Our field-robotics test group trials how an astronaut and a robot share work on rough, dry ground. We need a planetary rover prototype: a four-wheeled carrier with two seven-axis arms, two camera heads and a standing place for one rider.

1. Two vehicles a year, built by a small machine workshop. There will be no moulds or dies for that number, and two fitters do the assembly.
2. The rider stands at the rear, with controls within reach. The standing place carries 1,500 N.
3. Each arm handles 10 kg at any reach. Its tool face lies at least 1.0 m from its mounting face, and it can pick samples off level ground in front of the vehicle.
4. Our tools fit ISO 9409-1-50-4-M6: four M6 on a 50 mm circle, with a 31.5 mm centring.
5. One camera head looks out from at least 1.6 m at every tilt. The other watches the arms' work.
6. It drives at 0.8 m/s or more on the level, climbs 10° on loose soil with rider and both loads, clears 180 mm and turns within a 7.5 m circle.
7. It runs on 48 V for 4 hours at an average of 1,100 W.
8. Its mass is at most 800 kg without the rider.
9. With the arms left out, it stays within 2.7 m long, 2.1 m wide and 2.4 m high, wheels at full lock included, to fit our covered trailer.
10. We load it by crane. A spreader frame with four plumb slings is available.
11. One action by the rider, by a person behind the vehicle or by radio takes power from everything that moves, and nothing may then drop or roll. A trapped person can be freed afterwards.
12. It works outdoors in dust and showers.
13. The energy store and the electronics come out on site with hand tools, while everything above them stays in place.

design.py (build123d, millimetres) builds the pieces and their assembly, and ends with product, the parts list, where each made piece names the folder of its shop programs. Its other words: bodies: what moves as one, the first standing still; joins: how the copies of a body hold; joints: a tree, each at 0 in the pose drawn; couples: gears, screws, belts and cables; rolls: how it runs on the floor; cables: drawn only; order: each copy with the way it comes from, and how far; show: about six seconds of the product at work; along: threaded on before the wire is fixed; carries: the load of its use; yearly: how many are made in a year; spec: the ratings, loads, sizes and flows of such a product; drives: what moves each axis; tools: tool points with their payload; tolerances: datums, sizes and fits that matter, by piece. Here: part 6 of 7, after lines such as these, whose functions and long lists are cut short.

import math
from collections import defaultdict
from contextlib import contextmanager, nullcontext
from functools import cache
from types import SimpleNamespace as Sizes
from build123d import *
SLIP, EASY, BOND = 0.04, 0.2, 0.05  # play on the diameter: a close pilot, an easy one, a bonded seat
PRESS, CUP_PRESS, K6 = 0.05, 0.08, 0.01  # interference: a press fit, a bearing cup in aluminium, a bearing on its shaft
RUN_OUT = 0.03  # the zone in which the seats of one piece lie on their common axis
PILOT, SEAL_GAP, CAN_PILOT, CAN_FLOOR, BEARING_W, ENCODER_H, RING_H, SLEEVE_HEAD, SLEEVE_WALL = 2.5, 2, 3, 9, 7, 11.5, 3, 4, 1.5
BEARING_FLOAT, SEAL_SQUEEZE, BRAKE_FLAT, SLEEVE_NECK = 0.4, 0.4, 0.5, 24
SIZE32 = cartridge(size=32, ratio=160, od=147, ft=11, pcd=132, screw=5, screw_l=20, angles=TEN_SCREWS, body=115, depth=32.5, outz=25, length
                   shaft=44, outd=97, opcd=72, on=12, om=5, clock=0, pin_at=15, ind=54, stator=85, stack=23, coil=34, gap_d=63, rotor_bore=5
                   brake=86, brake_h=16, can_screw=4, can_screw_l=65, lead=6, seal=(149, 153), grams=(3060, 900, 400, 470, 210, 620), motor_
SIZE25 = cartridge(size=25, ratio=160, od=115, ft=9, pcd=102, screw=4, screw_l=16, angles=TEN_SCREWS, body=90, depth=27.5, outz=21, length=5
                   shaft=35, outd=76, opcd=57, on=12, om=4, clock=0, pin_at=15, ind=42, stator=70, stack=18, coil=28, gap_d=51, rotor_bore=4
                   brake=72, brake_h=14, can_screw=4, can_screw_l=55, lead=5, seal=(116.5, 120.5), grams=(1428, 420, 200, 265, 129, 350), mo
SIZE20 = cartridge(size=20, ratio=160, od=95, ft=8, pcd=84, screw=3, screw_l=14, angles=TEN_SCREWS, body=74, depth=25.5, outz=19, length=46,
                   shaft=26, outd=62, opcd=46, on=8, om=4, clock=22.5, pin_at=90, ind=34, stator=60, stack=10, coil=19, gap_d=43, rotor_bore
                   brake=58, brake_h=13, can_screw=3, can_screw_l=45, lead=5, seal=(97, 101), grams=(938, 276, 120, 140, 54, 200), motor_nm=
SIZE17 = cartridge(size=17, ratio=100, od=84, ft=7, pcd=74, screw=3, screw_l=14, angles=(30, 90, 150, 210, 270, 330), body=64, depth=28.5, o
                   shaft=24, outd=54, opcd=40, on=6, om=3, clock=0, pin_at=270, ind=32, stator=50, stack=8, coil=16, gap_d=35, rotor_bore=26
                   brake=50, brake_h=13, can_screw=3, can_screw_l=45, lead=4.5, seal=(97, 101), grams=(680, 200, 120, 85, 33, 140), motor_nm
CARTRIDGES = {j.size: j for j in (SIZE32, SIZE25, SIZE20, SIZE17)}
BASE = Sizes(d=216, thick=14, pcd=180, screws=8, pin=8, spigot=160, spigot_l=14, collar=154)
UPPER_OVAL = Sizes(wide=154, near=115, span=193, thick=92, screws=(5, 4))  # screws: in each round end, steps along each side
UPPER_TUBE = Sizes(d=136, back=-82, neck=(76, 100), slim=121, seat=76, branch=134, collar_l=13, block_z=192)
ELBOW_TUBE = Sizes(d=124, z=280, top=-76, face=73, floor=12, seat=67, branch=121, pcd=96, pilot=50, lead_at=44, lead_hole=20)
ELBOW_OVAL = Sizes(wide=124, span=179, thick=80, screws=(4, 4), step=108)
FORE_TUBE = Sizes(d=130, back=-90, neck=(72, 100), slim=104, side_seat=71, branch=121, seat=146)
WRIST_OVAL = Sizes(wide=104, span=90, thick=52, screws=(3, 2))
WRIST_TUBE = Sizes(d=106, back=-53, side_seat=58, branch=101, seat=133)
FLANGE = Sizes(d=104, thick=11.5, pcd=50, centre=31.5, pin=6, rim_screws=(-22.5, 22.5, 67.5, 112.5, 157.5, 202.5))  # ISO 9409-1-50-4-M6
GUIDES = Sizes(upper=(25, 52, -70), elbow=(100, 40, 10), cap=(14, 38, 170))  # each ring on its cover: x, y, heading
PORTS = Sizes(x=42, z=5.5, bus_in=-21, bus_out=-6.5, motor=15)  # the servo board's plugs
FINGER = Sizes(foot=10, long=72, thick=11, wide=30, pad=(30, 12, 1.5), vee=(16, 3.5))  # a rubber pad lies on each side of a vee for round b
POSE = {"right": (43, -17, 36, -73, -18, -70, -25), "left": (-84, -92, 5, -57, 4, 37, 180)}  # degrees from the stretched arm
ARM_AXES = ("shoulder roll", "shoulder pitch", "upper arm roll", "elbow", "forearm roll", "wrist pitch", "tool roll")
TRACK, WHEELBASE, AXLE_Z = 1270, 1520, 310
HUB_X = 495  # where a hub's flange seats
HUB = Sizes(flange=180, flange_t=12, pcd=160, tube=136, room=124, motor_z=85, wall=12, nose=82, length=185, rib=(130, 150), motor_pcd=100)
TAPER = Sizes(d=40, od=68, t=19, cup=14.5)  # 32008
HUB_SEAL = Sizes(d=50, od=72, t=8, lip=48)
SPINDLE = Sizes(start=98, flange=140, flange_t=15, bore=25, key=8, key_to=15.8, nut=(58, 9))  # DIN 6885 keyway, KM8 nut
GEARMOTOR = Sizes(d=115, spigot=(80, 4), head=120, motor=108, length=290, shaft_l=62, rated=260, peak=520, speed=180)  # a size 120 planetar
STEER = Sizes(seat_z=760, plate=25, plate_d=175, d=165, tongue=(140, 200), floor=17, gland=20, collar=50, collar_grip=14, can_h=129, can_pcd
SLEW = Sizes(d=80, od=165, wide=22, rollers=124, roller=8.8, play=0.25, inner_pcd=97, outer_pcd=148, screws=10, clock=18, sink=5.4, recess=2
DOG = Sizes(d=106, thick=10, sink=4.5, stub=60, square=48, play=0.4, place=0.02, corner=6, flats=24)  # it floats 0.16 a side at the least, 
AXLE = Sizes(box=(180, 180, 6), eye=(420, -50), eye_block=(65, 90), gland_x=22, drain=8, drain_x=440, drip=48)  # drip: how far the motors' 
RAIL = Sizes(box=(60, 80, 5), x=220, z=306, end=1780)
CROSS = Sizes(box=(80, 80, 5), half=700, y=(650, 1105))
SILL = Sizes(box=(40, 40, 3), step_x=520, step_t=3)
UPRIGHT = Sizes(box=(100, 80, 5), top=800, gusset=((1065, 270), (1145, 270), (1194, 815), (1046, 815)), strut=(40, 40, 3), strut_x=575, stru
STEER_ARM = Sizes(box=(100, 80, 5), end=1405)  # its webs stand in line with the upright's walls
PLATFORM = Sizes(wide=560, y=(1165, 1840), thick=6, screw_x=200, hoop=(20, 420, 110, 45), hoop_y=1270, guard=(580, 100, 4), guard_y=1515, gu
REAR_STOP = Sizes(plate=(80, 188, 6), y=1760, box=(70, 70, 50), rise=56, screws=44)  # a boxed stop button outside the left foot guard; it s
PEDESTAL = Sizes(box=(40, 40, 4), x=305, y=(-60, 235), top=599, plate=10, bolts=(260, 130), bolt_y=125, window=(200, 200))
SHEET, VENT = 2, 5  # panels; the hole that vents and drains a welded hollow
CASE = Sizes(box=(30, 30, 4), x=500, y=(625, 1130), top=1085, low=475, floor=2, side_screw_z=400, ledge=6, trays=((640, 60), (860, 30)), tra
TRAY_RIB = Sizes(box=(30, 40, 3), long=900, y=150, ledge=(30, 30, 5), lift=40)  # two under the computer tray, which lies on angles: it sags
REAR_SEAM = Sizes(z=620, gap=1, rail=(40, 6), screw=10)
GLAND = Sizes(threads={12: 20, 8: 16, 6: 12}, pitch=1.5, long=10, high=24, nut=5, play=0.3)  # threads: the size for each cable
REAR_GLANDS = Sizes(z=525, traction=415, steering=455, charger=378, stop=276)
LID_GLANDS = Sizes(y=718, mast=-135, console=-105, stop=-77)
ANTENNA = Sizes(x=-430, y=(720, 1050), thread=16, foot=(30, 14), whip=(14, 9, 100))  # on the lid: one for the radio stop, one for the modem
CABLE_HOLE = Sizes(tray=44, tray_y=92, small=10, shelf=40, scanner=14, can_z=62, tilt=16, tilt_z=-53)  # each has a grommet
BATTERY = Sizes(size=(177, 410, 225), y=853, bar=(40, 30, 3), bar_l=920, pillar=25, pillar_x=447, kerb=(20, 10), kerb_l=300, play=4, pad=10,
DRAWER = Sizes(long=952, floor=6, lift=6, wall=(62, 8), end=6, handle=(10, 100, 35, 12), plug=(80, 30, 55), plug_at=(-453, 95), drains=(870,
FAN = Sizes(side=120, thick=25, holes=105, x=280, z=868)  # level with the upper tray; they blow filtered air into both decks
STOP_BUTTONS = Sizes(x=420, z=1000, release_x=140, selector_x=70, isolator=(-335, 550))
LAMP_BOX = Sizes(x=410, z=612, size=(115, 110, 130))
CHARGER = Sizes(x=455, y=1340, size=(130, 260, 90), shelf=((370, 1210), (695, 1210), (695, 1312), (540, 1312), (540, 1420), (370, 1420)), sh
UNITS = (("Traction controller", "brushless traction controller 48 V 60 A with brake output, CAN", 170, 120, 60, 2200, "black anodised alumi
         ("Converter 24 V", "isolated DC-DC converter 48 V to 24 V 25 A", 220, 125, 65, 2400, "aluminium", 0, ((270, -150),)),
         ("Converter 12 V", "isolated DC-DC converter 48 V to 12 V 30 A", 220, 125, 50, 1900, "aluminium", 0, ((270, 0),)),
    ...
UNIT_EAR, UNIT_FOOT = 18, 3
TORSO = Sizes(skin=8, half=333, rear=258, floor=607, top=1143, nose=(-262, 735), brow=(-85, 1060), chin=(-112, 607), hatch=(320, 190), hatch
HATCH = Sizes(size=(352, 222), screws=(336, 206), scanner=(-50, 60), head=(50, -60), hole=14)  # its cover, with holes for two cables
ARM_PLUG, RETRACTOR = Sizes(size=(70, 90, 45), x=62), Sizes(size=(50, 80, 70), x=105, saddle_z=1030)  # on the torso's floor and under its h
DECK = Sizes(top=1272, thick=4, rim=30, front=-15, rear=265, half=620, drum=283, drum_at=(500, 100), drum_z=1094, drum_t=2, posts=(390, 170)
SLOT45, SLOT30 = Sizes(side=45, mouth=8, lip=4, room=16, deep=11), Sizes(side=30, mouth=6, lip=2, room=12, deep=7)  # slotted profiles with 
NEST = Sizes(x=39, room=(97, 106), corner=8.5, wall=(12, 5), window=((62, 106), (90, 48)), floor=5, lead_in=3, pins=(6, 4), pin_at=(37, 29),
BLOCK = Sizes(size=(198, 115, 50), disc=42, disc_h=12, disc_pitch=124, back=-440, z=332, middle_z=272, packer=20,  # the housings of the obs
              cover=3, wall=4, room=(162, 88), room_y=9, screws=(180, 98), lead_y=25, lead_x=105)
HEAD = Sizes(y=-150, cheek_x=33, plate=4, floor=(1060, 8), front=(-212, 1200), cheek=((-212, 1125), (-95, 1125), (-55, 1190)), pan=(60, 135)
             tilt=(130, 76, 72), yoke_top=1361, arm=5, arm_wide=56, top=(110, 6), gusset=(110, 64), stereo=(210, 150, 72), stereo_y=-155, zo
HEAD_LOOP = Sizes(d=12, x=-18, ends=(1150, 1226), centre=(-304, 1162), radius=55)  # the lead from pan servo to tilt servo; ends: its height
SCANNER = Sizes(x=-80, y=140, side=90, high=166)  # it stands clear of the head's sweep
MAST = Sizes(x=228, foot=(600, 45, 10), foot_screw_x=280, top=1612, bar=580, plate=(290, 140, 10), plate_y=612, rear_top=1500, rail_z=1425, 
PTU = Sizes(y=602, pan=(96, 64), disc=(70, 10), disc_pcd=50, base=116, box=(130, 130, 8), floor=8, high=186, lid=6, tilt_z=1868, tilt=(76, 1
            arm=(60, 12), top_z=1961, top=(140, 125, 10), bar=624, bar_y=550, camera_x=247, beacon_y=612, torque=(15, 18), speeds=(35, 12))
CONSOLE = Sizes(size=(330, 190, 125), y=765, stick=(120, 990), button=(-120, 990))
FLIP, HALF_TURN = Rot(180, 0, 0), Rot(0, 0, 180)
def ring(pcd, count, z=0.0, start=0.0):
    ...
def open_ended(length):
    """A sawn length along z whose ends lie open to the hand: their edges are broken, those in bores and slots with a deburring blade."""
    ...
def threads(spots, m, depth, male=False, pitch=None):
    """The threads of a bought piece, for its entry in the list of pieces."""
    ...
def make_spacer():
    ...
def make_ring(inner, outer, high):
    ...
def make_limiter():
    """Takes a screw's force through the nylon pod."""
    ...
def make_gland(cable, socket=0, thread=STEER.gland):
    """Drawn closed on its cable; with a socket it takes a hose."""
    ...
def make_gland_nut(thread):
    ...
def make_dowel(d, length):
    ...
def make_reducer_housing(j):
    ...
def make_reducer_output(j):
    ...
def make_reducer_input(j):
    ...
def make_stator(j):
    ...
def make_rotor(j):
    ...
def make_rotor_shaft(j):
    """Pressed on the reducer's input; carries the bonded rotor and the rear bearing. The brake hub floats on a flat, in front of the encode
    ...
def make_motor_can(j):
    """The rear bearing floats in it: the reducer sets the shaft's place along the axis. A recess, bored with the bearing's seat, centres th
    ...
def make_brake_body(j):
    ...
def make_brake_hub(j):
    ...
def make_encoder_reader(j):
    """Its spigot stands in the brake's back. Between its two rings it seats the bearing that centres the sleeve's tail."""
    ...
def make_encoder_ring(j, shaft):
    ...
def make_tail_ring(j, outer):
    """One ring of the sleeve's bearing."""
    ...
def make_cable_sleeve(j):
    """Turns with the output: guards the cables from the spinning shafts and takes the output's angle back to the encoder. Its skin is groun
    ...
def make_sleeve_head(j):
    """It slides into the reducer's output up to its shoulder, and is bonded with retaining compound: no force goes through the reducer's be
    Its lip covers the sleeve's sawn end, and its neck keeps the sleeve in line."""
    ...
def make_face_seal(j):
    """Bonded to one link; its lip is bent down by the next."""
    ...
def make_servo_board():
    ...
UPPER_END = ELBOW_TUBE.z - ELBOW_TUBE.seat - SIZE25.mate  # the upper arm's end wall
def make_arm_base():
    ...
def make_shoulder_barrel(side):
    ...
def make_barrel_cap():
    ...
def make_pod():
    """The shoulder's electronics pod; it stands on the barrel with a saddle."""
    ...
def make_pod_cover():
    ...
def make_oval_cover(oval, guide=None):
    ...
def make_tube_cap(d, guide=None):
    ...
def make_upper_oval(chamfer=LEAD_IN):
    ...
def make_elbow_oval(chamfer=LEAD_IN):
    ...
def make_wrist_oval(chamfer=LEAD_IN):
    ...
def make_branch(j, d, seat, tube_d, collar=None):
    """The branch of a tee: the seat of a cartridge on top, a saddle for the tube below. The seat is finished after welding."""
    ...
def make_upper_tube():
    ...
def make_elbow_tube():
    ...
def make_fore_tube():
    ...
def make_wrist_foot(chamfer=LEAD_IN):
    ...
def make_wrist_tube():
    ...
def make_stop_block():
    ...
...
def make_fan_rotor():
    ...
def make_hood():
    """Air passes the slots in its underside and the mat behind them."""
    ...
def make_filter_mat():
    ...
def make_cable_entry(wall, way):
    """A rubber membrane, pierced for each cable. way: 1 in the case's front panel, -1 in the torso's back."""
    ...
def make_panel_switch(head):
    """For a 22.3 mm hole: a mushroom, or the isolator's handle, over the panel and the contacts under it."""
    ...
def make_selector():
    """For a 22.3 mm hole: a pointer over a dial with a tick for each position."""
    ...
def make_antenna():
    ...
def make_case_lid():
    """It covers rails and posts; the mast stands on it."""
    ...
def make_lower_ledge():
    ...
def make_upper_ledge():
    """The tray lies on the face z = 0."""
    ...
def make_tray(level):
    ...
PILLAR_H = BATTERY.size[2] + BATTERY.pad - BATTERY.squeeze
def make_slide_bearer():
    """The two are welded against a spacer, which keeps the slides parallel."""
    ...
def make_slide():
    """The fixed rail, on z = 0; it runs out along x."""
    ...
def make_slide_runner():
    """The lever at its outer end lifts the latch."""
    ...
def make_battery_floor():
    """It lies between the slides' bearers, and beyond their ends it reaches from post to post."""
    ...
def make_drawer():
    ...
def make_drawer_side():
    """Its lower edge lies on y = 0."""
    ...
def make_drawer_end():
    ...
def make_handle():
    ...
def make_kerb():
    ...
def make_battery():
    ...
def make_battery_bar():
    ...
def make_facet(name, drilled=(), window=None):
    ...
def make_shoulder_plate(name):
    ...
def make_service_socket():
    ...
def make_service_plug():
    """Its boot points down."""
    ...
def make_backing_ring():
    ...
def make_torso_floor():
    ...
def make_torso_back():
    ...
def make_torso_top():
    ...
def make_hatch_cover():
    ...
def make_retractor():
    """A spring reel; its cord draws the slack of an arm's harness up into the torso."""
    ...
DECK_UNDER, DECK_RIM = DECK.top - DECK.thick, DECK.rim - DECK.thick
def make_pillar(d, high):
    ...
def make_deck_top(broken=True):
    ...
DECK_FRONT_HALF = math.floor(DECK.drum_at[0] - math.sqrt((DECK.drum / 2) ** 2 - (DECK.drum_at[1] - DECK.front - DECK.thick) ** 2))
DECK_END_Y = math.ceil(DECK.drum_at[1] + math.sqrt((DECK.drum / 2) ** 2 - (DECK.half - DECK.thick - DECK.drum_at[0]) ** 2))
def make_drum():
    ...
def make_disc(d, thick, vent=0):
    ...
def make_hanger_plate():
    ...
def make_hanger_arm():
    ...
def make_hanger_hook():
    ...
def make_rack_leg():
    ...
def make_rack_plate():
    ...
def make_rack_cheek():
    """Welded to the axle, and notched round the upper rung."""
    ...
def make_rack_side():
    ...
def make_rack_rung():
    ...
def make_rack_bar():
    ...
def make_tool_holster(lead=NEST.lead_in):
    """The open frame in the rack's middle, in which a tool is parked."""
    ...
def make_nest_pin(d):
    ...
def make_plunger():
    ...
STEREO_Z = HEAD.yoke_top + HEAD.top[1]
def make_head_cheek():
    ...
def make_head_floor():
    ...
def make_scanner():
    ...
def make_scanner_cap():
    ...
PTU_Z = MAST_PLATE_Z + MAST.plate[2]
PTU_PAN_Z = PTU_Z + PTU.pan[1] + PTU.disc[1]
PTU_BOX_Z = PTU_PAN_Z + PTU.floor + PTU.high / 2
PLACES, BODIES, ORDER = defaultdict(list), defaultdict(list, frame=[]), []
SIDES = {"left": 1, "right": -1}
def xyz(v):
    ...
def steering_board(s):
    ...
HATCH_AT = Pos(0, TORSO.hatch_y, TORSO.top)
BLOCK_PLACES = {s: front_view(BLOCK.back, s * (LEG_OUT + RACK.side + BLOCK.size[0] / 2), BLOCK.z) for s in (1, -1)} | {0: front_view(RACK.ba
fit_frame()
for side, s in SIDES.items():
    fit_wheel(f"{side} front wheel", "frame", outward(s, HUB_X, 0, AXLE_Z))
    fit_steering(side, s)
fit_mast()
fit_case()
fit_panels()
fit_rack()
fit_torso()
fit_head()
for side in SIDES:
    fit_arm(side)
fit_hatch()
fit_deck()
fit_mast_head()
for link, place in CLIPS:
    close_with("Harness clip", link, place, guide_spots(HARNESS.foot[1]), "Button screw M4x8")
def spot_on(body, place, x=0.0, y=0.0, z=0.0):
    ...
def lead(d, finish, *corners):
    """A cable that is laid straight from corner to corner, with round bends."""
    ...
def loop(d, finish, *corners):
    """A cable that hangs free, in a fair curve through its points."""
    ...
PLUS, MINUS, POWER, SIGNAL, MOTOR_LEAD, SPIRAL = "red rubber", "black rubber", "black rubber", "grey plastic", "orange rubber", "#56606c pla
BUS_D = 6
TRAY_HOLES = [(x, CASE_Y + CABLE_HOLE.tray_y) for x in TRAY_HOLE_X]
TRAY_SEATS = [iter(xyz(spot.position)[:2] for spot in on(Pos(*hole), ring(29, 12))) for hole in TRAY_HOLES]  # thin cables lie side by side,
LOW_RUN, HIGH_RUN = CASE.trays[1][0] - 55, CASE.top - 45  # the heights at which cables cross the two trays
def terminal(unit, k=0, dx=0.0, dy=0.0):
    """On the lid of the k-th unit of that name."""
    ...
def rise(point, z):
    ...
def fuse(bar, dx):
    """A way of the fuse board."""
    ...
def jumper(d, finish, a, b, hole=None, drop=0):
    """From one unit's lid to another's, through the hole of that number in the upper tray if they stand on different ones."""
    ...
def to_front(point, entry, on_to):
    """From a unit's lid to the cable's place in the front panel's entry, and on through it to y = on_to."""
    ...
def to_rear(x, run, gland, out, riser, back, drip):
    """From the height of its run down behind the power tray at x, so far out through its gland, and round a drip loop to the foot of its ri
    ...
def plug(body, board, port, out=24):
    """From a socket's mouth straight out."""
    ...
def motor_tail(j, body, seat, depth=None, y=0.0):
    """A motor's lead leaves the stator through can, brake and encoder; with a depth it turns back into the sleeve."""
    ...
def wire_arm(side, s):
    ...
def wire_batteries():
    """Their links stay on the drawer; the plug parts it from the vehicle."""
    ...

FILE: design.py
def wire_case():
    panel, rear, pole = CASE.y[0] - CASE_BAR / 2, CASE_REAR, lambda k: terminal("Door connector", 0, 6 * k - 33)
    x, z = STOP_BUTTONS.isolator
    for start, y, run in ((terminal("Main fuse", 0, 35), rear - 31, LOW_RUN - 55), (terminal("Contactor", 0, -20), rear - 19, LOW_RUN - 25)):
        lead(10, PLUS, *rise(start, run), *rise((x, y, z + 11), run)[::-1])
    jumper(10, PLUS, terminal("Contactor", 0, 20), terminal("Contactor", 1, -20))
    jumper(10, PLUS, terminal("Contactor", 1, 20), terminal("Power distributor", 0, -95))
    jumper(10, PLUS, terminal("Contactor", 0, -20, -22), terminal("Power distributor", 0, -95, -30), drop=24)
    for k, (unit, bar) in enumerate((("Converter 24 V", "24 V"), ("Converter 12 V", "12 V"), ("Drive converter", "switched 24 V"))):
        jumper(7, PLUS, terminal("Power distributor", 0, -80 + 12 * k, -30), terminal(unit, 0, -30), drop=12 * k)
        jumper(7, MINUS, terminal("Power distributor", 0, 75 - 10 * k), terminal(unit, 0, -18), drop=12 * k)
        jumper(9, POWER, terminal(unit, 0, 25, -42), fuse(bar, 35), drop=12 * k)
    for k in range(4):
        jumper(10, POWER, terminal("Power distributor", 0, -30 + 14 * k, -30), terminal("Traction controller", k, 50), drop=10 * k)
    for k, (unit, n) in enumerate((("Computer", 0), ("Computer", 1), ("Computer", 2), ("Network switch", 0), ("Inertial unit", 0))):
        jumper(5, POWER, fuse("12 V", 9 * k - 36), terminal(unit, n, 25), 1)
    for k, (unit, n) in enumerate((("Computer", 0), ("Computer", 1), ("Computer", 2), ("Inertial unit", 0))):
        jumper(5, SIGNAL, terminal("Network switch", 0, 20 * k - 65), terminal(unit, n, -25))
    jumper(6, SIGNAL, fuse("12 V", 22), terminal("Network switch", 0, 55), 1)  # to the board's couplers, for the cameras and the console
    jumper(5, SIGNAL, terminal("Power distributor", 0, 45), terminal("Computer", 2, 80), 3)
    jumper(5, SIGNAL, terminal("Power distributor", 0, 36), fuse("switched 24 V", -35))
    jumper(5, POWER, fuse("24 V", 24), terminal("Safety relay", 0, 45), 3)
    for k in range(2):
        jumper(5, SIGNAL, terminal("Contactor", k, 0, 22), terminal("Safety relay", 0, -45 + 12 * k), 2)
    jumper(5, POWER, fuse("24 V", 16), terminal("Brake release unit", 0, 35), 2)
    for unit, dx, y in (("Safety relay", -15, ANTENNA.y[0]), ("Network switch", -72, ANTENNA.y[1])):
        lead(5, POWER, *rise(terminal(unit, 0, dx, -20), HIGH_RUN + 6), *rise((ANTENNA.x, y, CASE.top + SHEET - GLAND.long), HIGH_RUN + 6)[::-1])
    # All that the door carries hangs on one connector, by leads with 150 mm to spare: the door is drawn back, unplugged and lifted away.
    jumper(5, POWER, fuse("switched 24 V", 11), pole(0), 1)  # for the fans
    jumper(5, POWER, terminal("Power distributor", 0, -80), pole(1), 2)
    for k, (unit, dx) in enumerate((("Safety relay", 0), ("Safety relay", 20), ("Brake release unit", -3), ("Brake release unit", -23))):
        jumper(5, SIGNAL, terminal(unit, 0, dx), pole(2 + k))
    for k, (_, x) in enumerate(DOOR_SWITCHES):
        lead(5, SIGNAL, *rise(pole(11 - k), STOP_BUTTONS.z + 6 * k), (x / 2, rear - 190, STOP_BUTTONS.z + 6 * k), *((x, rear - y, STOP_BUTTONS.z) for y in (130, 44)))
    for s in (1, -1):
        x, y, z = pole(6 + (s > 0))
        lead(3, POWER, *rise((x, y, z), z + 20), *rise((x, rear - 20, z + 20), FAN.z - 110), *rise((s * (FAN.x + 42), rear - 60, FAN.z - 110), FAN.z - 54), (s * (FAN.x + 42), rear - FAN.thick, FAN.z - 54))
        lead(5, POWER, *rise(fuse("24 V", -30 + 4 * s), LOW_RUN), (s * LAMP_BOX.x, panel + 22, LOW_RUN), (s * LAMP_BOX.x, panel + 22, LAMP_BOX.z), (s * LAMP_BOX.x, panel - SHEET, LAMP_BOX.z))
        motor, x, drip = HUB_X + HUB.motor_z - GEARMOTOR.length, s * AXLE.gland_x, AXLE_Z - AXLE.drip
        lead(10, MOTOR_LEAD, *to_front(terminal("Traction controller", s > 0, -50), f"wheel {s}", 420), (x, 420, drip), (x, 250, drip), (x, 160, AXLE_Z), (x, 0, AXLE_Z), (s * motor, 0, AXLE_Z))
        # through the junction box to the steering joint and, in the hose, to the rear wheel's motor
        box = (s * UPRIGHT_X, UPRIGHT.cap_y, UPRIGHT.top + 40)
        lead(12, POWER, *rise(terminal("Traction controller", 2 + (s > 0), -50), LOW_RUN - 30), (s * 385, 930, LOW_RUN - 30), *to_rear(s * 385, LOW_RUN - 30, s * REAR_GLANDS.traction, 75, s * 556, 55, 60),
             (s * 556, rear + 42, 720), (s * 556, rear + 10, box[2]), (box[0] - s * 37, box[1], box[2]))
        lead(BUS_D, POWER, *rise(terminal("Power distributor", 0, 10 * s, 30), LOW_RUN - 50), *to_rear(s * 410, LOW_RUN - 50, s * REAR_GLANDS.steering, 50, s * 535, 35, 35),
             (s * 535, rear + 30, 720), (s * 535, rear - 10, box[2] + 8), (box[0] - s * 34, box[1] - 16, box[2] + 8))
        fork, axis, board = f"{'left' if s > 0 else 'right'} fork", Pos(s * TRACK / 2, WHEELBASE), steering_board(s)
        hub = lambda radius, angle, z=STEER.hose_z: spot_on(fork, axis, s * radius * math.cos(math.radians(angle)), radius * math.sin(math.radians(angle)), z)
        loop(STEER.hose, POWER, (box[0], box[1], box[2] + 31), (s * 668, 1160, 925), (s * 735, 1260, 980), (s * 780, 1420, 968), (s * 782, 1570, 912), (fork, (s * 768, 1672, 848)),
             hub(222, 58, 778), hub(180, 60, 718), hub(STEER.hub_d / 2 + 36, 60), hub(STEER.hub_d / 2 + 5, 60))
        lead(10, MOTOR_LEAD, hub(STEER.hub_d / 2 + 5, 60), hub(0, 0), hub(185, 180), hub(185, 180, 420), hub(270, 180, 420), hub(270, 180, AXLE_Z + GEARMOTOR.motor / 2))
        low, high = CAN_Z + CABLE_HOLE.can_z, board.position.Z - PORTS.z
        lead(BUS_D, POWER, (box[0], box[1] + 46, box[2]), (s * TRACK / 2, 1260, box[2]), (s * TRACK / 2, 1380, low), *(spot_on("frame", axis, x, y, low) for x, y in ((0, -58), (-58, -25), (-58, 30), (PORTS.bus_in, PORTS.x + 19))),
             *plug("frame", board, PORTS.bus_in, 19)[::-1])
        start = motor_tail(SIZE32, "frame", axis * Pos(0, 0, STEER_Z) * FLIP)
        lead(SIZE32.lead, MOTOR_LEAD, *start, ("frame", start[0][1] + Vector(0, 0, high - 3 - start[0][1].Z)), *(spot_on("frame", axis, 52, y, high) for y in (22, PORTS.x + 18.5)), *plug("frame", board, PORTS.motor, 18.5)[::-1])
    side = CHARGER.x + CHARGER.size[0] / 2
    lead(8, POWER, *rise(terminal("Power distributor", 0, 100, 15), LOW_RUN - 45), *to_rear(360, LOW_RUN - 45, REAR_GLANDS.charger, 60, 578, 42, 88), *((578, y, 820) for y in (rear + 42, 1250)), (side, 1250, 820))
    # to the stop button at the platform's rear edge, along the outside of the left foot guard
    x, z, stop = REAR_GLANDS.stop, REAR_GLANDS.z, REAR_STOP_AT * Pos(0, REAR_STOP.rise)
    lead(6, SIGNAL, *rise(terminal("Safety relay", 0, 10), HIGH_RUN), *rise((*next(TRAY_SEATS[3]), HIGH_RUN), LOW_RUN), *rise((x, rear - 24, LOW_RUN), REAR_SEAM.z + 12), (x, rear - 62, z),
         (x, rear + 50, z), (x, rear + 80, z - 30), (x, REAR_STOP.y - 110, z - 30), *(spot_on("frame", stop, 0, 0, out) for out in (-45, REAR_STOP.plate[2] + 3)))
    # one cable to each pair of obstacle sensors: through the pedestal, behind the rack, and in at the housing's cover
    for (s, place), seat in zip(BLOCK_PLACES.items(), ring(4.2, 3)):
        dx, dz, _ = seat.position
        *inside, entry, beyond = to_front(fuse("24 V", -7 + 4 * s), "sonar", 500)
        level = middle(*PEDESTAL_PANEL_Z) - 40 + dz
        lead(3.5, SIGNAL, *inside, *((x + dx, y, z + dz) for x, y, z in (entry, beyond)), *((BLOCK.lead_x + dx, y, level) for y in (500, -125)), (BLOCK.lead_x + dx, -235, 280 + dz), *[(s * 290, -235, 280 + dz)] * abs(s),
             *(spot_on("frame", place, 0, BLOCK.lead_y, z) for z in (-150 if s else -60, 12)), spot_on("frame", place, BLOCK.disc_pitch / 2, 4, 12), spot_on("frame", place, BLOCK.disc_pitch / 2, 4, BLOCK.size[2] - 26))
        lead(3.5, SIGNAL, *(spot_on("frame", place, k * BLOCK.disc_pitch / 2, -4, z) for k, z in ((1, BLOCK.size[2] - 26), (1, 12), (-1, 12), (-1, BLOCK.size[2] - 26))))


def wire_heads():
    shelf = MAST.rail_z + SLOT30.side / 2
    zoom, back = STEREO_Z + HEAD.stereo[2] + HEAD.zoom[1] / 2 + 9, HEAD.y + HEAD.tilt[1] / 2
    (x, y), run = tuple((HATCH_AT * Pos(*HATCH.scanner)).position)[:2], to_front(fuse("24 V", 6), "scanner", 205)
    lead(10, POWER, *run, (x, y, 1050), (x, y, 1170), (SCANNER.x, SCANNER.y, 1230), (SCANNER.x, SCANNER.y, DECK.top))
    (x, y), run = tuple((HATCH_AT * Pos(*HATCH.head)).position)[:2], to_front(fuse("switched 24 V", 0), "head", 100)
    lead(8, POWER, *run, (x, y, 1050), (x, y, 1190), (0, -60, 1180), (0, HEAD.y + HEAD.pan[0] / 2, 1180))
    # The tilt servo's lead leaves both servos at the front, one end over the other, so that the pan twists its loop alike both ways: it bends on 4 diameters or more.
    x, (low, high), (y, z) = HEAD_LOOP.x, HEAD_LOOP.ends, HEAD_LOOP.centre
    bow = [(x, y + HEAD_LOOP.radius * math.cos(turn), z - HEAD_LOOP.radius * math.sin(turn)) for turn in map(math.radians, range(70, 271, 40))]
    loop(HEAD_LOOP.d, POWER, (x, HEAD.y - HEAD.pan[0] / 2, low), *bow[:3], *(("head neck", point) for point in (*bow[3:], (x, HEAD.y - HEAD.tilt[1] / 2, high))))
    # The cameras' cables bow out behind the head and end on the tilt servo, so that they turn with it.
    loop(8, "#2a5cb0 plastic", *(("head", point) for point in ((HEAD.zoom[0], HEAD.stereo_y + 95, zoom), (-18, -40, zoom + 12), (-22, 20, 1525), (-28, 62, 1480))),
         *(("head neck", point) for point in ((-30, 45, 1390), (-30, -25, 1310), (-30, back + 35, 1250), (-30, back, 1245))))
    loop(6, "#c8b838 plastic", *(("head", point) for point in ((40, HEAD.stereo_y + HEAD.stereo[1] / 2, STEREO_Z + 45), (40, -60, STEREO_Z + 55), (32, 5, 1440))),
         *(("head neck", point) for point in ((25, 30, 1385), (25, -25, 1310), (25, back + 35, 1250), (25, back, 1245))))
    # three cables leave the case's lid side by side: two for the console, one for the mast head
    up = lambda way, dx, gland: [*rise(way, LOW_RUN), *rise((TRAY_HOLES[0][0] + 1.2 * dx, TRAY_HOLES[0][1], LOW_RUN), HIGH_RUN - 10), *rise((gland, LID_GLANDS.y, HIGH_RUN - 10), 1200), (-170 + dx, 700, 1290)]
    lead(8, POWER, *up(fuse("12 V", 11), 4, LID_GLANDS.console), (-86, 712, 1380), (0, CONSOLE.y, 1385), (0, CONSOLE.y, shelf + MAST.shelf[2]))
    lead(8, POWER, *up(fuse("switched 24 V", -11), -4, LID_GLANDS.mast), (-178, 636, 1400), (-178, 636, 1540), (-110, 720, 1625), (-60, 730, PTU_Z + 35), (0, 700, PTU_Z + 35), (0, PTU.y + PTU.pan[0] / 2, PTU_Z + 35))
    for x, y in (CONSOLE.stick, CONSOLE.button):
        lead(5, SIGNAL, (x, y, shelf - 42), (x, y, shelf - 70), (x / 14, CONSOLE.y + 8, shelf - 70), (x / 14, CONSOLE.y + 8, shelf + MAST.shelf[2]))
    lead(6, SIGNAL, *rise(terminal("Safety relay", 0, 32), HIGH_RUN), *rise((LID_GLANDS.stop, LID_GLANDS.y, HIGH_RUN), 1350), (0, CONSOLE.y - 10, 1380), (0, CONSOLE.y - 10, shelf + MAST.shelf[2]))
    # Above the pan actuator's slip ring everything turns with the mast's neck: the tilt actuator's lead, and three that hang in loops on their way to the cameras and the beacon.
    neck = lambda *points: [("mast neck", point) for point in points]
    top, rear, back, z = PTU.top_z + PTU.top[2], PTU.bar_y + 31, PTU.y + PTU.box[1] / 2, PTU_BOX_Z + CABLE_HOLE.tilt_z
    lead(7, POWER, *neck(*((0, PTU.y - 5, high) for high in (PTU_PAN_Z - 0.5, PTU.tilt_z - PTU.tilt[0] / 2 + 1))))
    for d, dx, dz, ends in ((5, 2.6, -1.6, None), (5, -2.6, -1.6, None), (4, 0, 2.8, ((-24, PTU.beacon_y, top + 20), (-75, 615, top + 10), (-120, 615, 1920)))):
        s, out = math.copysign(1, dx), (dx, back + 12, z + dz)
        lead(d, POWER, *neck(*rise((dx, PTU.y + 3 - dz, PTU_PAN_Z - 0.5), z + dz), out))
        hang = ((-115, 650, 1800), (-70, 715, z - 20), (-15, back + 45, z + dz)) if ends else ((s * 240, 650, 1810), (s * 200, 690, 1725), (s * 110, 735, 1725), (s * 20, back + 55, z - 8))
        ends = ends or ((s * PTU.camera_x, rear, top + 52), (s * PTU.camera_x, rear + 35, top + 40), (s * 245, 635, 1930))
        loop(d, POWER, *(("camera bar", point) for point in ends), *neck(*hang, (dx, back + 28, z + dz), out))


wire_batteries()
wire_case()
wire_heads()
for side, s in SIDES.items():
    wire_arm(side, s)


# ================================================================ list of pieces
STEEL, ALUMINIUM, SHEET_ALLOY, PROFILE_ALLOY, BENDING_ALLOY = "mild steel S235", "aluminium 6061-T6", "aluminium 5052-H32", "aluminium 6063-T6", "aluminium 6061-T4"
STRONG_STEEL, SHAFT_STEEL, HARD_ALLOY = "structural steel S355", "alloy steel 42CrMo4", "aluminium 7075-T6"
SLEW_NAME = "bolted crossed roller bearing 80 x 165 x 22, static 50.9 kN, greased, with seals"
SLIDE_NAME = "heavy-duty ball-bearing drawer slide 76 x 1000, full extension, lock-in and lock-out, with disconnect, 225 kg a pair"
SERVICE_NAME = "circular bayonet connector for CAN, 24 V, IP67: square flange socket, and angled plug with bus terminator"
WHITE, BLACK, GREY, OLIVE, ORANGE, AMBER = "#e6e2dc paint", "#141414 paint", "#77787a paint", "#4a4636 paint", "#8f2f08 paint", "#d9770c paint"
GOLD, COPPER, BRIGHT = "gold", "#a9540f paint", "#c9cbcd paint"
BARE, ANODISED = "aluminium", "black anodised aluminium"
FASTENERS = {"Cap screw": "ISO4762", "Button screw": "ISO7380", "Tapping screw": "TAPPING", "Lock nut": "ISO7040", "Clinch nut": "CLINCH", "Dowel": "ISO2338"}
PANEL_THREAD = threads([Pos()], 22, 13, male=True, pitch=1.5)


def gland_thread(m):
    return threads([Pos()], m, GLAND.long, male=True, pitch=GLAND.pitch)


def made(folder, material, finish, planned=None):
    return {"folder": folder, "material": material, "finish": finish} | ({"threads": planned} if planned else {})


def bought(name, grams, finish, material, tapped_holes=None):
    return {"bought": name, "grams": grams, "finish": finish, "material": material} | ({"threads": tapped_holes} if tapped_holes else {})


def held(*seats, x=0):
    """Close sizes of seats that lie on one axis, at x: each seat's diameter, its place along the axis, and its band. All run true to the first."""
    features = [{"at": [x - d / 2, 0, z], "size": band} | ({"position": RUN_OUT} if k else {}) for k, (d, z, band) in enumerate(seats)]
    return {"general": "ISO 2768-mK", "features": features}


def held_square(seat, face, side, z):
    """A pilot and the four flats of a square, which are placed from it. face: a point on the face that the piece seats on."""
    flats = [{"at": xyz(spot.position), "place": DOG.place} for spot in ring(side, 4, z)]
    sizes = held(seat)
    return sizes | {"datums": [face, sizes["features"][0]["at"]], "features": sizes["features"] + flats}


def body_seat(j, z=0.0):
    """The bore that centres a reducer's housing, under its seat."""
    return j.body + SLIP, z - 2.5, "JS8"


def output_seat(j, z=0.0, way=1):
    """The pilot for a reducer's output, which comes from below, or with way -1 from above."""
    return j.outd + SLIP, z + way * 1.5, "JS8"


TOLERANCES = {
    "Hub housing": held((TAPER.od - CUP_PRESS, HUB.rib[0] - 7, "JS7"), (TAPER.od - CUP_PRESS, HUB.rib[1] + 7, "JS7"), (GEARMOTOR.spigot[0], HUB.motor_z + 2.5, "H7"), (HUB_SEAL.od, HUB.length - 5, "H8")),
    "Wheel spindle": held((TAPER.d + K6, middle(*HUB.rib), "js6"), (SPINDLE.bore, middle(*HUB.rib), "H7"), (HUB_SEAL.d, HUB.length - 5, "h9")),
    "Steering plate": held((SLEW.od + SLIP, 1.5, "JS8"), body_seat(SIZE32, STEER.plate)),
    "Steering dog": held_square(output_seat(SIZE32), [-SIZE32.outd / 2 + 4, 0, PILOT], DOG.square, DOG_LONG - DOG.flats / 2),
    "Arm base": held(body_seat(SIZE32)),
    "Upper oval case": held(output_seat(SIZE32), x=UPPER_OVAL.span),
    "Upper arm tube": held(output_seat(SIZE25, UPPER_END, -1)),
    "Elbow oval case": held(output_seat(SIZE25, SIZE25.skirt), x=ELBOW_OVAL.span),
    "Forearm tube": held(body_seat(SIZE20, FORE_TUBE.seat)),
    "Wrist foot": held(output_seat(SIZE20)),
    "Wrist oval case": held(output_seat(SIZE20, SIZE20.skirt), x=WRIST_OVAL.span),
    "Wrist tube": held(body_seat(SIZE17, WRIST_TUBE.seat)),
    "Tool flange": held(output_seat(SIZE17), (FLANGE.centre, middle(PILOT, FLANGE.thick), "H7")),
    **{f"{name} branch": held(body_seat(j)) for name, j in (("Upper arm", SIZE32), ("Elbow", SIZE25), ("Forearm", SIZE25), ("Wrist", SIZE20))},
    **{f"{side.title()} shoulder barrel": held(output_seat(SIZE32)) for side in SIDES},
    **{f"{side.title()} steering hub": held_square((SLEW.d - SLIP, SLEW.spigot / 2, "js7"), [-SLEW.boss / 2 + 3, 0, 0], DOG.square + DOG.play, -STEER.floor / 2) for side in SIDES},
    "together": [["Upper oval case", f"{side.title()} shoulder barrel"] for side in SIDES] + [["Arm base", f"{side.title()} shoulder plate"] for side in SIDES]
                + [["Fork head", f"{side.title()} steering hub"] for side in SIDES] + [["Elbow oval case", "Elbow tube"], ["Wrist oval case", "Wrist foot"]]}
TOLERANCES["Tool flange"]["features"].append({"at": [0, FLANGE.pcd / 2, FLANGE.thick - 3], "d": FLANGE.pin, "size": "H7"})
for size, j in CARTRIDGES.items():
    stack_z = j.stack_top - j.stack / 2
    TOLERANCES |= {f"Rotor shaft {size}": held((j.bearing_d + K6, j.rear + 4, "js6"), (j.ind - PRESS, j.low + 2, "JS6"), (j.rotor_bore - BOND, stack_z, "js7"), (j.stub_d - BOND, j.rear - j.brake_h / 2, "js7")),
                   f"Motor can {size}": held((j.stator + BOND, stack_z, "JS7"), (j.bearing_od, j.rear + 4, "H7"), (j.brake + SLIP, j.rear - 0.8, "JS7")),
                   f"Sleeve head {size}": held((j.shaft + 6 - BOND, j.outz - 2, "js6"), (j.sleeve + 2 * BOND, j.outz - SLEEVE_NECK / 2, "JS8")),
                   f"Cable sleeve {size}": held((j.sleeve, j.tail + 5, "js6"))}


def reducer(j):
    """Its torque is the highest mean torque that the catalogue allows."""
    return f"strain wave reducer size {j.size}, {j.ratio} to 1, {j.gear_nm} N m, hollow shaft {j.bore} without lip seals, with crossed roller bearing"


def motor(j):
    return f"frameless servo motor {j.stator} x {j.stack}, 48 V, {j.motor_nm} N m, bore {j.rotor_bore}"


def brake(j):
    return f"spring-applied brake {j.brake_nm} N m, 24 V, hollow, bore {j.stub_d}, {j.brake} h7 x {j.brake_h}, centring recess {j.reader_pilot} H7"


def arms_to(pose, jaw):
    """Both arms to their angles from the stretched arm."""
    return {f"{side} {axis}": angle - drawn for side in SIDES for axis, angle, drawn in zip(ARM_AXES, pose[side], POSE[side])} | {f"{side} jaw": jaw for side in SIDES}


UNFOLD = {"right": (60, -20, 80, -35, 30, -35, 10), "left": (-92, -45, 15, -25, 15, 45, 140)}
REACH = {"right": (55, 60, 90, -25, 45, -15, 60), "left": (-35, 65, 50, -25, -25, 20, 90)}
LIFT = {"right": (100, 55, 100, -35, 55, -35, 0), "left": (-70, 60, 55, -35, -60, 40, 150)}
SHOW = [{"move": {"roll": 500, "mast pan": -40, "head pan": 35}, "seconds": 1.2},
        {"move": arms_to(UNFOLD, 24) | {"mast pan": 35, "head pan": -35}, "seconds": 1.2},
        {"move": arms_to(REACH, 24) | {"mast pan": 0, "mast tilt": 30, "head pan": 0, "head tilt": 30}, "seconds": 1.6},
        {"move": arms_to(REACH, -5), "seconds": 0.5},
        {"move": arms_to(LIFT, -5) | {"mast tilt": 10, "head tilt": 5}, "seconds": 1.3},
        {"move": {"left steering": 22, "right steering": 30}, "seconds": 0.7}]


def copies(piece, name):
    return [place * piece for place in PLACES[name]]


if __name__ == "__main__":
    assembly = Compound(children=[
        *copies(make_axle(), "Front axle"),  # Front axle
        *copies(make_axle_end(), "Axle end"),  # Axle end
        *copies(make_eye_block(), "Eye block"),  # Eye block
        *copies(make_vented_tube(RAIL.box, span(*RAIL_SPANS["Front rail"])), "Front rail"),  # Front rail
        *copies(make_vented_tube(RAIL.box, span(*RAIL_SPANS["Middle rail"])), "Middle rail"),  # Middle rail
        *copies(open_ended(make_vented_tube(RAIL.box, span(*RAIL_SPANS["Rear rail"]))), "Rear rail"),  # Rear rail
        *copies(make_vented_tube(CROSS.box, 2 * CROSS.half), "Cross member"),  # Cross member
        *copies(make_plate(CROSS.box[:2], UPRIGHT.gusset_t), "Cross member cap"),  # Cross member cap
        *copies(make_bearer(), "Platform bearer"),  # Platform bearer
        *copies(open_ended(make_box_tube(PEDESTAL.box, PEDESTAL_SIZE[0])), "Outrigger"),  # Outrigger
        *copies(make_pedestal_post(PEDESTAL_FEET[0]), "Front pedestal post"),  # Front pedestal post
        *copies(make_pedestal_post(PEDESTAL_FEET[1]), "Rear pedestal post"),  # Rear pedestal post
        *copies(make_pedestal_top(), "Pedestal top"),  # Pedestal top
        *copies(make_battery_floor(), "Battery floor"),  # Battery floor
        *copies(make_slide_bearer(), "Slide bearer"),  # Slide bearer
        *copies(make_plate(WELL_END, SHEET), "Well end sheet"),  # Well end sheet
        *copies(make_case_post(), "Case post"),  # Case post
        *copies(make_case_rail(CASE_IN[0], mast=True), "Case cross rail"),  # Case cross rail
        *copies(make_case_rail(CASE_IN[1]), "Case side rail"),  # Case side rail
        *copies(make_middle_rail(), "Case middle rail"),  # Case middle rail
        *copies(make_door_rail(), "Door rail"),  # Door rail
        *copies(make_lower_ledge(), "Lower ledge"),  # Lower ledge
        *copies(make_upper_ledge(), "Upper ledge"),  # Upper ledge
        *copies(make_vented_tube(SILL.box, SILL_LONG), "Sill"),  # Sill
        *copies(make_plate((CROSS.half - SILL.step_x, SILL_LONG), SILL.step_t), "Step plate"),  # Step plate
        *copies(make_upright(), "Upright"),  # Upright
        *copies(make_upright_strut(), "Upright strut"),  # Upright strut
        *copies(make_upright_cap(), "Upright cap"),  # Upright cap
        *copies(make_plate(UPRIGHT.gusset, UPRIGHT.gusset_t), "Upright gusset"),  # Upright gusset
        *copies(make_box_tube(STEER_ARM.box, STEER_ARM.end - CROSS_FACES[1][1]), "Steering arm"),  # Steering arm
        *copies(make_steering_plate(), "Steering plate"),  # Steering plate
        *copies(make_lock_block(), "Lock block"),  # Lock block
        *copies(make_rack_cheek(), "Rack cheek"),  # Rack cheek
        *copies(make_charger_shelf(), "Charger shelf"),  # Charger shelf
        *copies(make_platform(), "Platform"),  # Platform
        *copies(make_plate(PLATFORM.guard[:2], PLATFORM.guard[2]), "Foot guard"),  # Foot guard
        *copies(make_toe_hoop(), "Toe hoop"),  # Toe hoop
        *copies(make_rear_stop_bracket(), "Rear stop bracket"),  # Rear stop bracket
        *copies(make_rear_stop_box(), "Rear stop box"),  # Rear stop box
        *copies(make_rear_stop_head(), "Rear stop head"),  # Rear stop head
        *copies(make_eye_bolt(16), "Eye bolt M16"),  # Eye bolt M16
        *copies(make_eye_bolt(12), "Eye bolt M12"),  # Eye bolt M12
        *copies(make_hub_housing(), "Hub housing"),  # Hub housing
        *copies(make_spindle(), "Wheel spindle"),  # Wheel spindle
        *copies(make_taper_cup(), "Wheel bearing cup"),  # Wheel bearing cup
        *copies(make_taper_cone(), "Wheel bearing cone"),  # Wheel bearing cone
        *copies(make_hub_seal(), "Hub seal"),  # Hub seal
        *copies(make_lock_nut(), "Spindle lock nut"),  # Spindle lock nut
        *copies(make_gearmotor_case(), "Wheel gearmotor"),  # Wheel gearmotor
        *copies(make_gearmotor_shaft(), "Wheel gearmotor shaft"),  # Wheel gearmotor shaft
        *copies(make_rim(), "Rim"),  # Rim
        *copies(make_tyre(), "Tyre"),  # Tyre
        *copies(make_slew_outer(), "Steering bearing"),  # Steering bearing
        *copies(make_slew_inner(), "Steering bearing inner ring"),  # Steering bearing inner ring
        *copies(make_steering_dog(), "Steering dog"),  # Steering dog
        *copies(make_steering_collar(), "Steering collar"),  # Steering collar
        *copies(make_steering_hub(1), "Left steering hub"),  # Left steering hub
        *copies(make_steering_hub(-1), "Right steering hub"),  # Right steering hub
        *copies(make_fork_head(), "Fork head"),  # Fork head
        *copies(make_fork_leg(), "Fork leg"),  # Fork leg
        *copies(make_gland(14, STEER.hose), "Hose gland"),  # Hose gland
        *copies(make_gland(10), "Cable gland"),  # Cable gland
        *copies(make_steering_can(), "Steering can"),  # Steering can
        *copies(make_steering_lid(), "Steering lid"),  # Steering lid
        *copies(make_reducer_housing(SIZE32), "Reducer housing 32"),  # Reducer housing 32
        *copies(make_reducer_output(SIZE32), "Reducer output 32"),  # Reducer output 32
        *copies(make_reducer_input(SIZE32), "Reducer wave generator 32"),  # Reducer wave generator 32
        *copies(make_stator(SIZE32), "Motor stator 32"),  # Motor stator 32
        *copies(make_rotor(SIZE32), "Motor rotor 32"),  # Motor rotor 32
        *copies(make_brake_body(SIZE32), "Brake 32"),  # Brake 32
        *copies(make_brake_hub(SIZE32), "Brake disc 32"),  # Brake disc 32
        *copies(make_encoder_reader(SIZE32), "Encoder reader 32"),  # Encoder reader 32
        *copies(make_rotor_shaft(SIZE32), "Rotor shaft 32"),  # Rotor shaft 32
        *copies(make_motor_can(SIZE32), "Motor can 32"),  # Motor can 32
        *copies(make_cable_sleeve(SIZE32), "Cable sleeve 32"),  # Cable sleeve 32
        *copies(make_sleeve_head(SIZE32), "Sleeve head 32"),  # Sleeve head 32
        *copies(make_reducer_housing(SIZE25), "Reducer housing 25"),  # Reducer housing 25
        *copies(make_reducer_output(SIZE25), "Reducer output 25"),  # Reducer output 25
        *copies(make_reducer_input(SIZE25), "Reducer wave generator 25"),  # Reducer wave generator 25

        *copies(make_stator(SIZE25), "Motor stator 25"),  # Motor stator 25
        *copies(make_rotor(SIZE25), "Motor rotor 25"),  # Motor rotor 25
        *copies(make_brake_body(SIZE25), "Brake 25"),  # Brake 25
        *copies(make_brake_hub(SIZE25), "Brake disc 25"),  # Brake disc 25
        *copies(make_encoder_reader(SIZE25), "Encoder reader 25"),  # Encoder reader 25
        *copies(make_rotor_shaft(SIZE25), "Rotor shaft 25"),  # Rotor shaft 25
        *copies(make_motor_can(SIZE25), "Motor can 25"),  # Motor can 25
        *copies(make_cable_sleeve(SIZE25), "Cable sleeve 25"),  # Cable sleeve 25
        *copies(make_sleeve_head(SIZE25), "Sleeve head 25"),  # Sleeve head 25
        *copies(make_reducer_housing(SIZE20), "Reducer housing 20"),  # Reducer housing 20
        *copies(make_reducer_output(SIZE20), "Reducer output 20"),  # Reducer output 20
        *copies(make_reducer_input(SIZE20), "Reducer wave generator 20"),  # Reducer wave generator 20
        *copies(make_stator(SIZE20), "Motor stator 20"),  # Motor stator 20
        *copies(make_rotor(SIZE20), "Motor rotor 20"),  # Motor rotor 20
        *copies(make_brake_body(SIZE20), "Brake 20"),  # Brake 20
        *copies(make_brake_hub(SIZE20), "Brake disc 20"),  # Brake disc 20
        *copies(make_encoder_reader(SIZE20), "Encoder reader 20"),  # Encoder reader 20
        *copies(make_rotor_shaft(SIZE20), "Rotor shaft 20"),  # Rotor shaft 20
        *copies(make_motor_can(SIZE20), "Motor can 20"),  # Motor can 20
        *copies(make_cable_sleeve(SIZE20), "Cable sleeve 20"),  # Cable sleeve 20
        *copies(make_sleeve_head(SIZE20), "Sleeve head 20"),  # Sleeve head 20
        *copies(make_reducer_housing(SIZE17), "Reducer housing 17"),  # Reducer housing 17
        *copies(make_reducer_output(SIZE17), "Reducer output 17"),  # Reducer output 17
        *copies(make_reducer_input(SIZE17), "Reducer wave generator 17"),  # Reducer wave generator 17
        *copies(make_stator(SIZE17), "Motor stator 17"),  # Motor stator 17
        *copies(make_rotor(SIZE17), "Motor rotor 17"),  # Motor rotor 17
        *copies(make_brake_body(SIZE17), "Brake 17"),  # Brake 17
        *copies(make_brake_hub(SIZE17), "Brake disc 17"),  # Brake disc 17
        *copies(make_encoder_reader(SIZE17), "Encoder reader 17"),  # Encoder reader 17
        *copies(make_rotor_shaft(SIZE17), "Rotor shaft 17"),  # Rotor shaft 17
        *copies(make_motor_can(SIZE17), "Motor can 17"),  # Motor can 17
        *copies(make_cable_sleeve(SIZE17), "Cable sleeve 17"),  # Cable sleeve 17
        *copies(make_sleeve_head(SIZE17), "Sleeve head 17"),  # Sleeve head 17
        *copies(make_ring(SIZE32.bearing_d + 3.9, SIZE32.bearing_od, BEARING_W), "Bearing 6805 outer ring"),  # Bearing 6805 outer ring
        *copies(make_ring(SIZE32.bearing_d, SIZE32.bearing_d + 3.8, BEARING_W), "Bearing 6805 inner ring"),  # Bearing 6805 inner ring
        *copies(make_encoder_ring(SIZE32, SIZE32.stub_d - BOND), "Rotor encoder ring 24"),  # Rotor encoder ring 24
        *copies(make_encoder_ring(SIZE32, SIZE32.sleeve), "Output encoder ring 20"),  # Output encoder ring 20
        *copies(make_tail_ring(SIZE32, outer=True), "Bearing 6704 outer ring"),  # Bearing 6704 outer ring
        *copies(make_tail_ring(SIZE32, outer=False), "Bearing 6704 inner ring"),  # Bearing 6704 inner ring
        *copies(make_ring(SIZE20.bearing_d + 3.9, SIZE20.bearing_od, BEARING_W), "Bearing 6804 outer ring"),  # Bearing 6804 outer ring
        *copies(make_ring(SIZE20.bearing_d, SIZE20.bearing_d + 3.8, BEARING_W), "Bearing 6804 inner ring"),  # Bearing 6804 inner ring
        *copies(make_encoder_ring(SIZE20, SIZE20.stub_d - BOND), "Rotor encoder ring 19"),  # Rotor encoder ring 19
        *copies(make_encoder_ring(SIZE20, SIZE20.sleeve), "Output encoder ring 15"),  # Output encoder ring 15
        *copies(make_tail_ring(SIZE20, outer=True), "Bearing 6702 outer ring"),  # Bearing 6702 outer ring
        *copies(make_tail_ring(SIZE20, outer=False), "Bearing 6702 inner ring"),  # Bearing 6702 inner ring
        *copies(make_face_seal(SIZE32), "Face seal 153"),  # Face seal 153
        *copies(make_face_seal(SLEW), "Face seal 133"),  # Face seal 133
        *copies(make_face_seal(SIZE25), "Face seal 120.5"),  # Face seal 120.5
        *copies(make_face_seal(SIZE20), "Face seal 101"),  # Face seal 101
        *copies(make_servo_board(), "Servo board"),  # Servo board
        *copies(make_spacer(), "Board spacer"),  # Board spacer
        *copies(make_arm_base(), "Arm base"),  # Arm base
        *copies(make_shoulder_barrel("left"), "Left shoulder barrel"),  # Left shoulder barrel
        *copies(make_shoulder_barrel("right"), "Right shoulder barrel"),  # Right shoulder barrel
        *copies(make_upper_oval(), "Upper oval case"),  # Upper oval case
        *copies(make_upper_tube(), "Upper arm tube"),  # Upper arm tube
        *copies(make_branch(SIZE32, UPPER_TUBE.branch, UPPER_TUBE.seat, UPPER_TUBE.d, collar=BASE.collar), "Upper arm branch"),  # Upper arm branch
        *copies(make_elbow_tube(), "Elbow tube"),  # Elbow tube
        *copies(make_branch(SIZE25, ELBOW_TUBE.branch, ELBOW_TUBE.seat, ELBOW_TUBE.d), "Elbow branch"),  # Elbow branch
        *copies(make_elbow_oval(), "Elbow oval case"),  # Elbow oval case
        *copies(make_fore_tube(), "Forearm tube"),  # Forearm tube
        *copies(make_branch(SIZE25, FORE_TUBE.branch, FORE_TUBE.side_seat, FORE_TUBE.d), "Forearm branch"),  # Forearm branch
        *copies(make_wrist_foot(), "Wrist foot"),  # Wrist foot
        *copies(make_wrist_oval(), "Wrist oval case"),  # Wrist oval case
        *copies(make_wrist_tube(), "Wrist tube"),  # Wrist tube
        *copies(make_branch(SIZE20, WRIST_TUBE.branch, WRIST_TUBE.side_seat, WRIST_TUBE.d), "Wrist branch"),  # Wrist branch
        *copies(make_stop_block(), "Stop block"),  # Stop block
        *copies(make_stop_finger(), "Stop finger"),  # Stop finger
        *copies(make_barrel_cap(), "Barrel cap"),  # Barrel cap
        *copies(make_pod_cover(), "Pod cover"),  # Pod cover
        *copies(make_oval_cover(UPPER_OVAL), "Upper oval cover"),  # Upper oval cover
        *copies(make_oval_cover(ELBOW_OVAL), "Elbow oval cover"),  # Elbow oval cover
        *copies(make_oval_cover(WRIST_OVAL), "Wrist oval cover"),  # Wrist oval cover
        *copies(make_tube_cap(UPPER_TUBE.d), "Upper arm cap"),  # Upper arm cap
        *copies(make_tube_cap(FORE_TUBE.d), "Forearm cap"),  # Forearm cap
        *copies(make_tube_cap(ELBOW_TUBE.d), "Elbow cap"),  # Elbow cap
        *copies(make_tube_cap(WRIST_TUBE.d), "Wrist cap"),  # Wrist cap
        *copies(make_oval_cover(UPPER_OVAL, GUIDES.upper), "Left upper oval cover"),  # Left upper oval cover
        *copies(make_oval_cover(ELBOW_OVAL, GUIDES.elbow), "Left elbow oval cover"),  # Left elbow oval cover
        *copies(make_tube_cap(ELBOW_TUBE.d, GUIDES.cap), "Right elbow cap"),  # Right elbow cap
        *copies(make_harness_clip(), "Harness clip"),  # Harness clip
        *copies(make_harness_anchor(), "Harness anchor"),  # Harness anchor
        *copies(make_p_clip_band(), "Harness clamp"),  # Harness clamp
        *copies(make_p_clip_liner(), "Harness clamp liner"),  # Harness clamp liner
        *copies(make_pod(), "Shoulder pod"),  # Shoulder pod
        *copies(make_limiter(), "Pod sleeve"),  # Pod sleeve
        *copies(make_tool_flange(), "Tool flange"),  # Tool flange
        *copies(make_dowel(FLANGE.pin, 12), "Flange dowel"),  # Flange dowel
        *copies(make_force_sensor(), "Force sensor"),  # Force sensor
        *copies(make_tool_plate(), "Tool plate"),  # Tool plate
        *copies(make_tool_box(), "Sensor amplifier"),  # Sensor amplifier
        *copies(make_wrist_camera(), "Wrist camera"),  # Wrist camera
        *copies(make_tool_lamp(), "Wrist lamp"),  # Wrist lamp
        *copies(make_tool_lamp_lens(), "Wrist lamp lens"),  # Wrist lamp lens
        *copies(make_changer_master(), "Tool changer"),  # Tool changer
        *copies(make_changer_tool(), "Tool changer tool side"),  # Tool changer tool side
        *copies(make_grip_plate(), "Gripper plate"),  # Gripper plate
        *copies(make_gripper_body(), "Gripper"),  # Gripper
        *copies(make_gripper_jaw(), "Gripper jaw"),  # Gripper jaw
        *copies(make_finger(), "Finger"),  # Finger
        *copies(make_plate(FINGER.pad[:2], FINGER.pad[2]), "Finger pad"),  # Finger pad
        *copies(make_battery(), "Battery"),  # Battery
        *copies(make_drawer(), "Battery drawer"),  # Battery drawer
        *copies(make_drawer_side(), "Drawer side"),  # Drawer side
        *copies(make_drawer_end(), "Drawer end"),  # Drawer end
        *copies(make_handle(), "Drawer handle"),  # Drawer handle
        *copies(make_slide(), "Drawer slide"),  # Drawer slide
        *copies(make_slide_runner(), "Drawer slide runner"),  # Drawer slide runner
        *copies(make_unit(*DRAWER.plug), "Battery plug"),  # Battery plug
        *copies(make_pillar(BATTERY.pillar, PILLAR_H), "Battery pillar"),  # Battery pillar
        *copies(make_kerb(), "Battery kerb"),  # Battery kerb
        *copies(make_battery_bar(), "Battery bar"),  # Battery bar
        *copies(make_plate((2 * BATTERY.size[1] - 20, BATTERY.bar[0]), BATTERY.pad), "Battery pad"),  # Battery pad
        *copies(make_plate((BATTERY.kerb_l, BATTERY.kerb[1]), BATTERY.kerb_pad), "Kerb pad"),  # Kerb pad
        *copies(make_tray(0), "Power tray"),  # Power tray
        *copies(make_tray(1), "Computer tray"),  # Computer tray
        *copies(make_box_tube(TRAY_RIB.box, TRAY_RIB.long), "Tray rib"),  # Tray rib
        *copies(make_unit(*UNITS[0][2:5]), "Traction controller"),  # Traction controller
        *copies(make_unit(*UNITS[1][2:5]), "Converter 24 V"),  # Converter 24 V
        *copies(make_unit(*UNITS[2][2:5]), "Converter 12 V"),  # Converter 12 V
        *copies(make_unit(*UNITS[3][2:5]), "Drive converter"),  # Drive converter
        *copies(make_unit(*UNITS[4][2:5]), "Fuse board"),  # Fuse board
        *copies(make_unit(*UNITS[5][2:5]), "Contactor"),  # Contactor
        *copies(make_unit(*UNITS[6][2:5]), "Main fuse"),  # Main fuse
        *copies(make_unit(*UNITS[7][2:5]), "Power distributor"),  # Power distributor
        *copies(make_unit(*UNITS[8][2:5]), "Computer"),  # Computer
        *copies(make_unit(*UNITS[9][2:5]), "Safety relay"),  # Safety relay
        *copies(make_unit(*UNITS[10][2:5]), "Brake release unit"),  # Brake release unit
        *copies(make_unit(*UNITS[11][2:5]), "Network switch"),  # Network switch
        *copies(make_unit(*UNITS[12][2:5]), "Inertial unit"),  # Inertial unit
        *copies(make_unit(*UNITS[13][2:5]), "Door connector"),  # Door connector
        *copies(make_front_panel(), "Case front panel"),  # Case front panel
        *copies(make_rear_panel(), "Case rear panel"),  # Case rear panel
        *copies(make_gland_panel(), "Gland panel"),  # Gland panel
        *copies(make_side_panel(), "Case side panel"),  # Case side panel
        *copies(make_case_lid(), "Case lid"),  # Case lid
        *copies(make_skirt(), "Skirt"),  # Skirt
        *copies(make_well_side(), "Well side sheet"),  # Well side sheet
        *copies(make_upright_sheet(), "Upright sheet"),  # Upright sheet
        *copies(make_apron(), "Apron"),  # Apron
        *copies(make_pedestal_panel(PEDESTAL_SIZE[0], BLOCK.lead_x), "Pedestal front panel"),  # Pedestal front panel
        *copies(make_pedestal_panel(PEDESTAL_SIZE[1]), "Pedestal side panel"),  # Pedestal side panel
        *copies(make_lamp_box(), "Work lamp"),  # Work lamp
        *copies(make_lamp_window(), "Work lamp window"),  # Work lamp window
        *copies(make_fan_frame(), "Fan"),  # Fan
        *copies(make_fan_rotor(), "Fan rotor"),  # Fan rotor
        *copies(make_hood(), "Filter hood"),  # Filter hood
        *copies(make_filter_mat(), "Filter mat"),  # Filter mat
        *copies(make_cable_entry(SHEET, 1), "Case cable entry"),  # Case cable entry
        *copies(make_cable_entry(TORSO.skin, -1), "Torso cable entry"),  # Torso cable entry
        *copies(make_panel_switch(40), "Stop button"),  # Stop button
        *copies(make_panel_switch(54), "Isolator switch"),  # Isolator switch
        *copies(make_panel_switch(29), "Release button"),  # Release button
        *copies(make_selector(), "Release selector"),  # Release selector
        *copies(make_ring(22, 29, 7), "Panel nut"),  # Panel nut
        *copies(make_gland(6, thread=12), "Panel gland M12"),  # Panel gland M12
        *copies(make_gland(8, thread=16), "Panel gland M16"),  # Panel gland M16
        *copies(make_gland(12, thread=20), "Panel gland M20"),  # Panel gland M20
        *copies(make_gland_nut(12), "Gland nut M12"),  # Gland nut M12
        *copies(make_gland_nut(16), "Gland nut M16"),  # Gland nut M16
        *copies(make_gland_nut(20), "Gland nut M20"),  # Gland nut M20
        *copies(make_antenna(), "Antenna"),  # Antenna
        *copies(make_junction_box(), "Junction box"),  # Junction box
        *copies(make_unit(*CHARGER.size, charger_spots(UNIT_FOOT)), "Charger"),  # Charger
        *copies(make_torso_floor(), "Torso floor"),  # Torso floor
        *copies(make_torso_back(), "Torso back"),  # Torso back
        *copies(make_facet("Torso side"), "Torso side"),  # Torso side
        *copies(make_facet("Torso chin"), "Torso chin"),  # Torso chin
        *copies(make_shoulder_plate("Left shoulder plate"), "Left shoulder plate"),  # Left shoulder plate
        *copies(make_shoulder_plate("Right shoulder plate"), "Right shoulder plate"),  # Right shoulder plate
        *copies(make_facet("Torso front"), "Torso front"),  # Torso front
        *copies(make_torso_top(), "Torso top"),  # Torso top
        *copies(make_backing_ring(), "Shoulder backing ring"),  # Shoulder backing ring
        *copies(make_hatch_cover(), "Hatch cover"),  # Hatch cover
        *copies(make_retractor(), "Harness retractor"),  # Harness retractor
        *copies(make_unit(*ARM_PLUG.size), "Arm connector"),  # Arm connector
        *copies(make_service_socket(), "Service socket"),  # Service socket
        *copies(make_service_plug(), "Service plug"),  # Service plug
        *copies(make_pillar(DECK.post_d, DECK_UNDER - TORSO.top), "Deck post"),  # Deck post
        *copies(make_head_cheek(), "Head cheek"),  # Head cheek
        *copies(make_head_floor(), "Head floor"),  # Head floor
        *copies(make_deck_top(), "Deck top"),  # Deck top
        *copies(make_plate((2 * DECK_FRONT_HALF, DECK_RIM), DECK.thick), "Deck front rim"),  # Deck front rim
        *copies(make_plate((2 * DECK.half, DECK_RIM), DECK.thick), "Deck rear rim"),  # Deck rear rim
        *copies(make_plate((DECK.rear - DECK.thick - DECK_END_Y, DECK_RIM), DECK.thick), "Deck end rim"),  # Deck end rim
        *copies(make_drum(), "Deck drum"),  # Deck drum
        *copies(make_disc(DECK.drum, DECK.drum_t, vent=8), "Drum bottom"),  # Drum bottom
        *copies(make_hanger_plate(), "Hanger plate"),  # Hanger plate
        *copies(make_hanger_arm(), "Hanger arm"),  # Hanger arm
        *copies(make_hanger_hook(), "Hanger hook"),  # Hanger hook
        *copies(make_scanner(), "Scanner"),  # Scanner
        *copies(make_scanner_cap(), "Scanner cap"),  # Scanner cap
        *copies(make_rack_leg(), "Rack leg"),  # Rack leg
        *copies(make_rack_rung(), "Rack rung"),  # Rack rung
        *copies(make_rack_bar(), "Rack bar"),  # Rack bar
        *copies(make_rack_plate(), "Rack plate"),  # Rack plate
        *copies(make_rack_side(), "Rack side plate"),  # Rack side plate
        *copies(make_tool_holster(), "Tool holster"),  # Tool holster
        *copies(make_nest_pin(NEST.pins[0]), "Nest pin 6"),  # Nest pin 6
        *copies(make_nest_pin(NEST.pins[1]), "Nest pin 4"),  # Nest pin 4
        *copies(make_plunger(), "Ball plunger"),  # Ball plunger
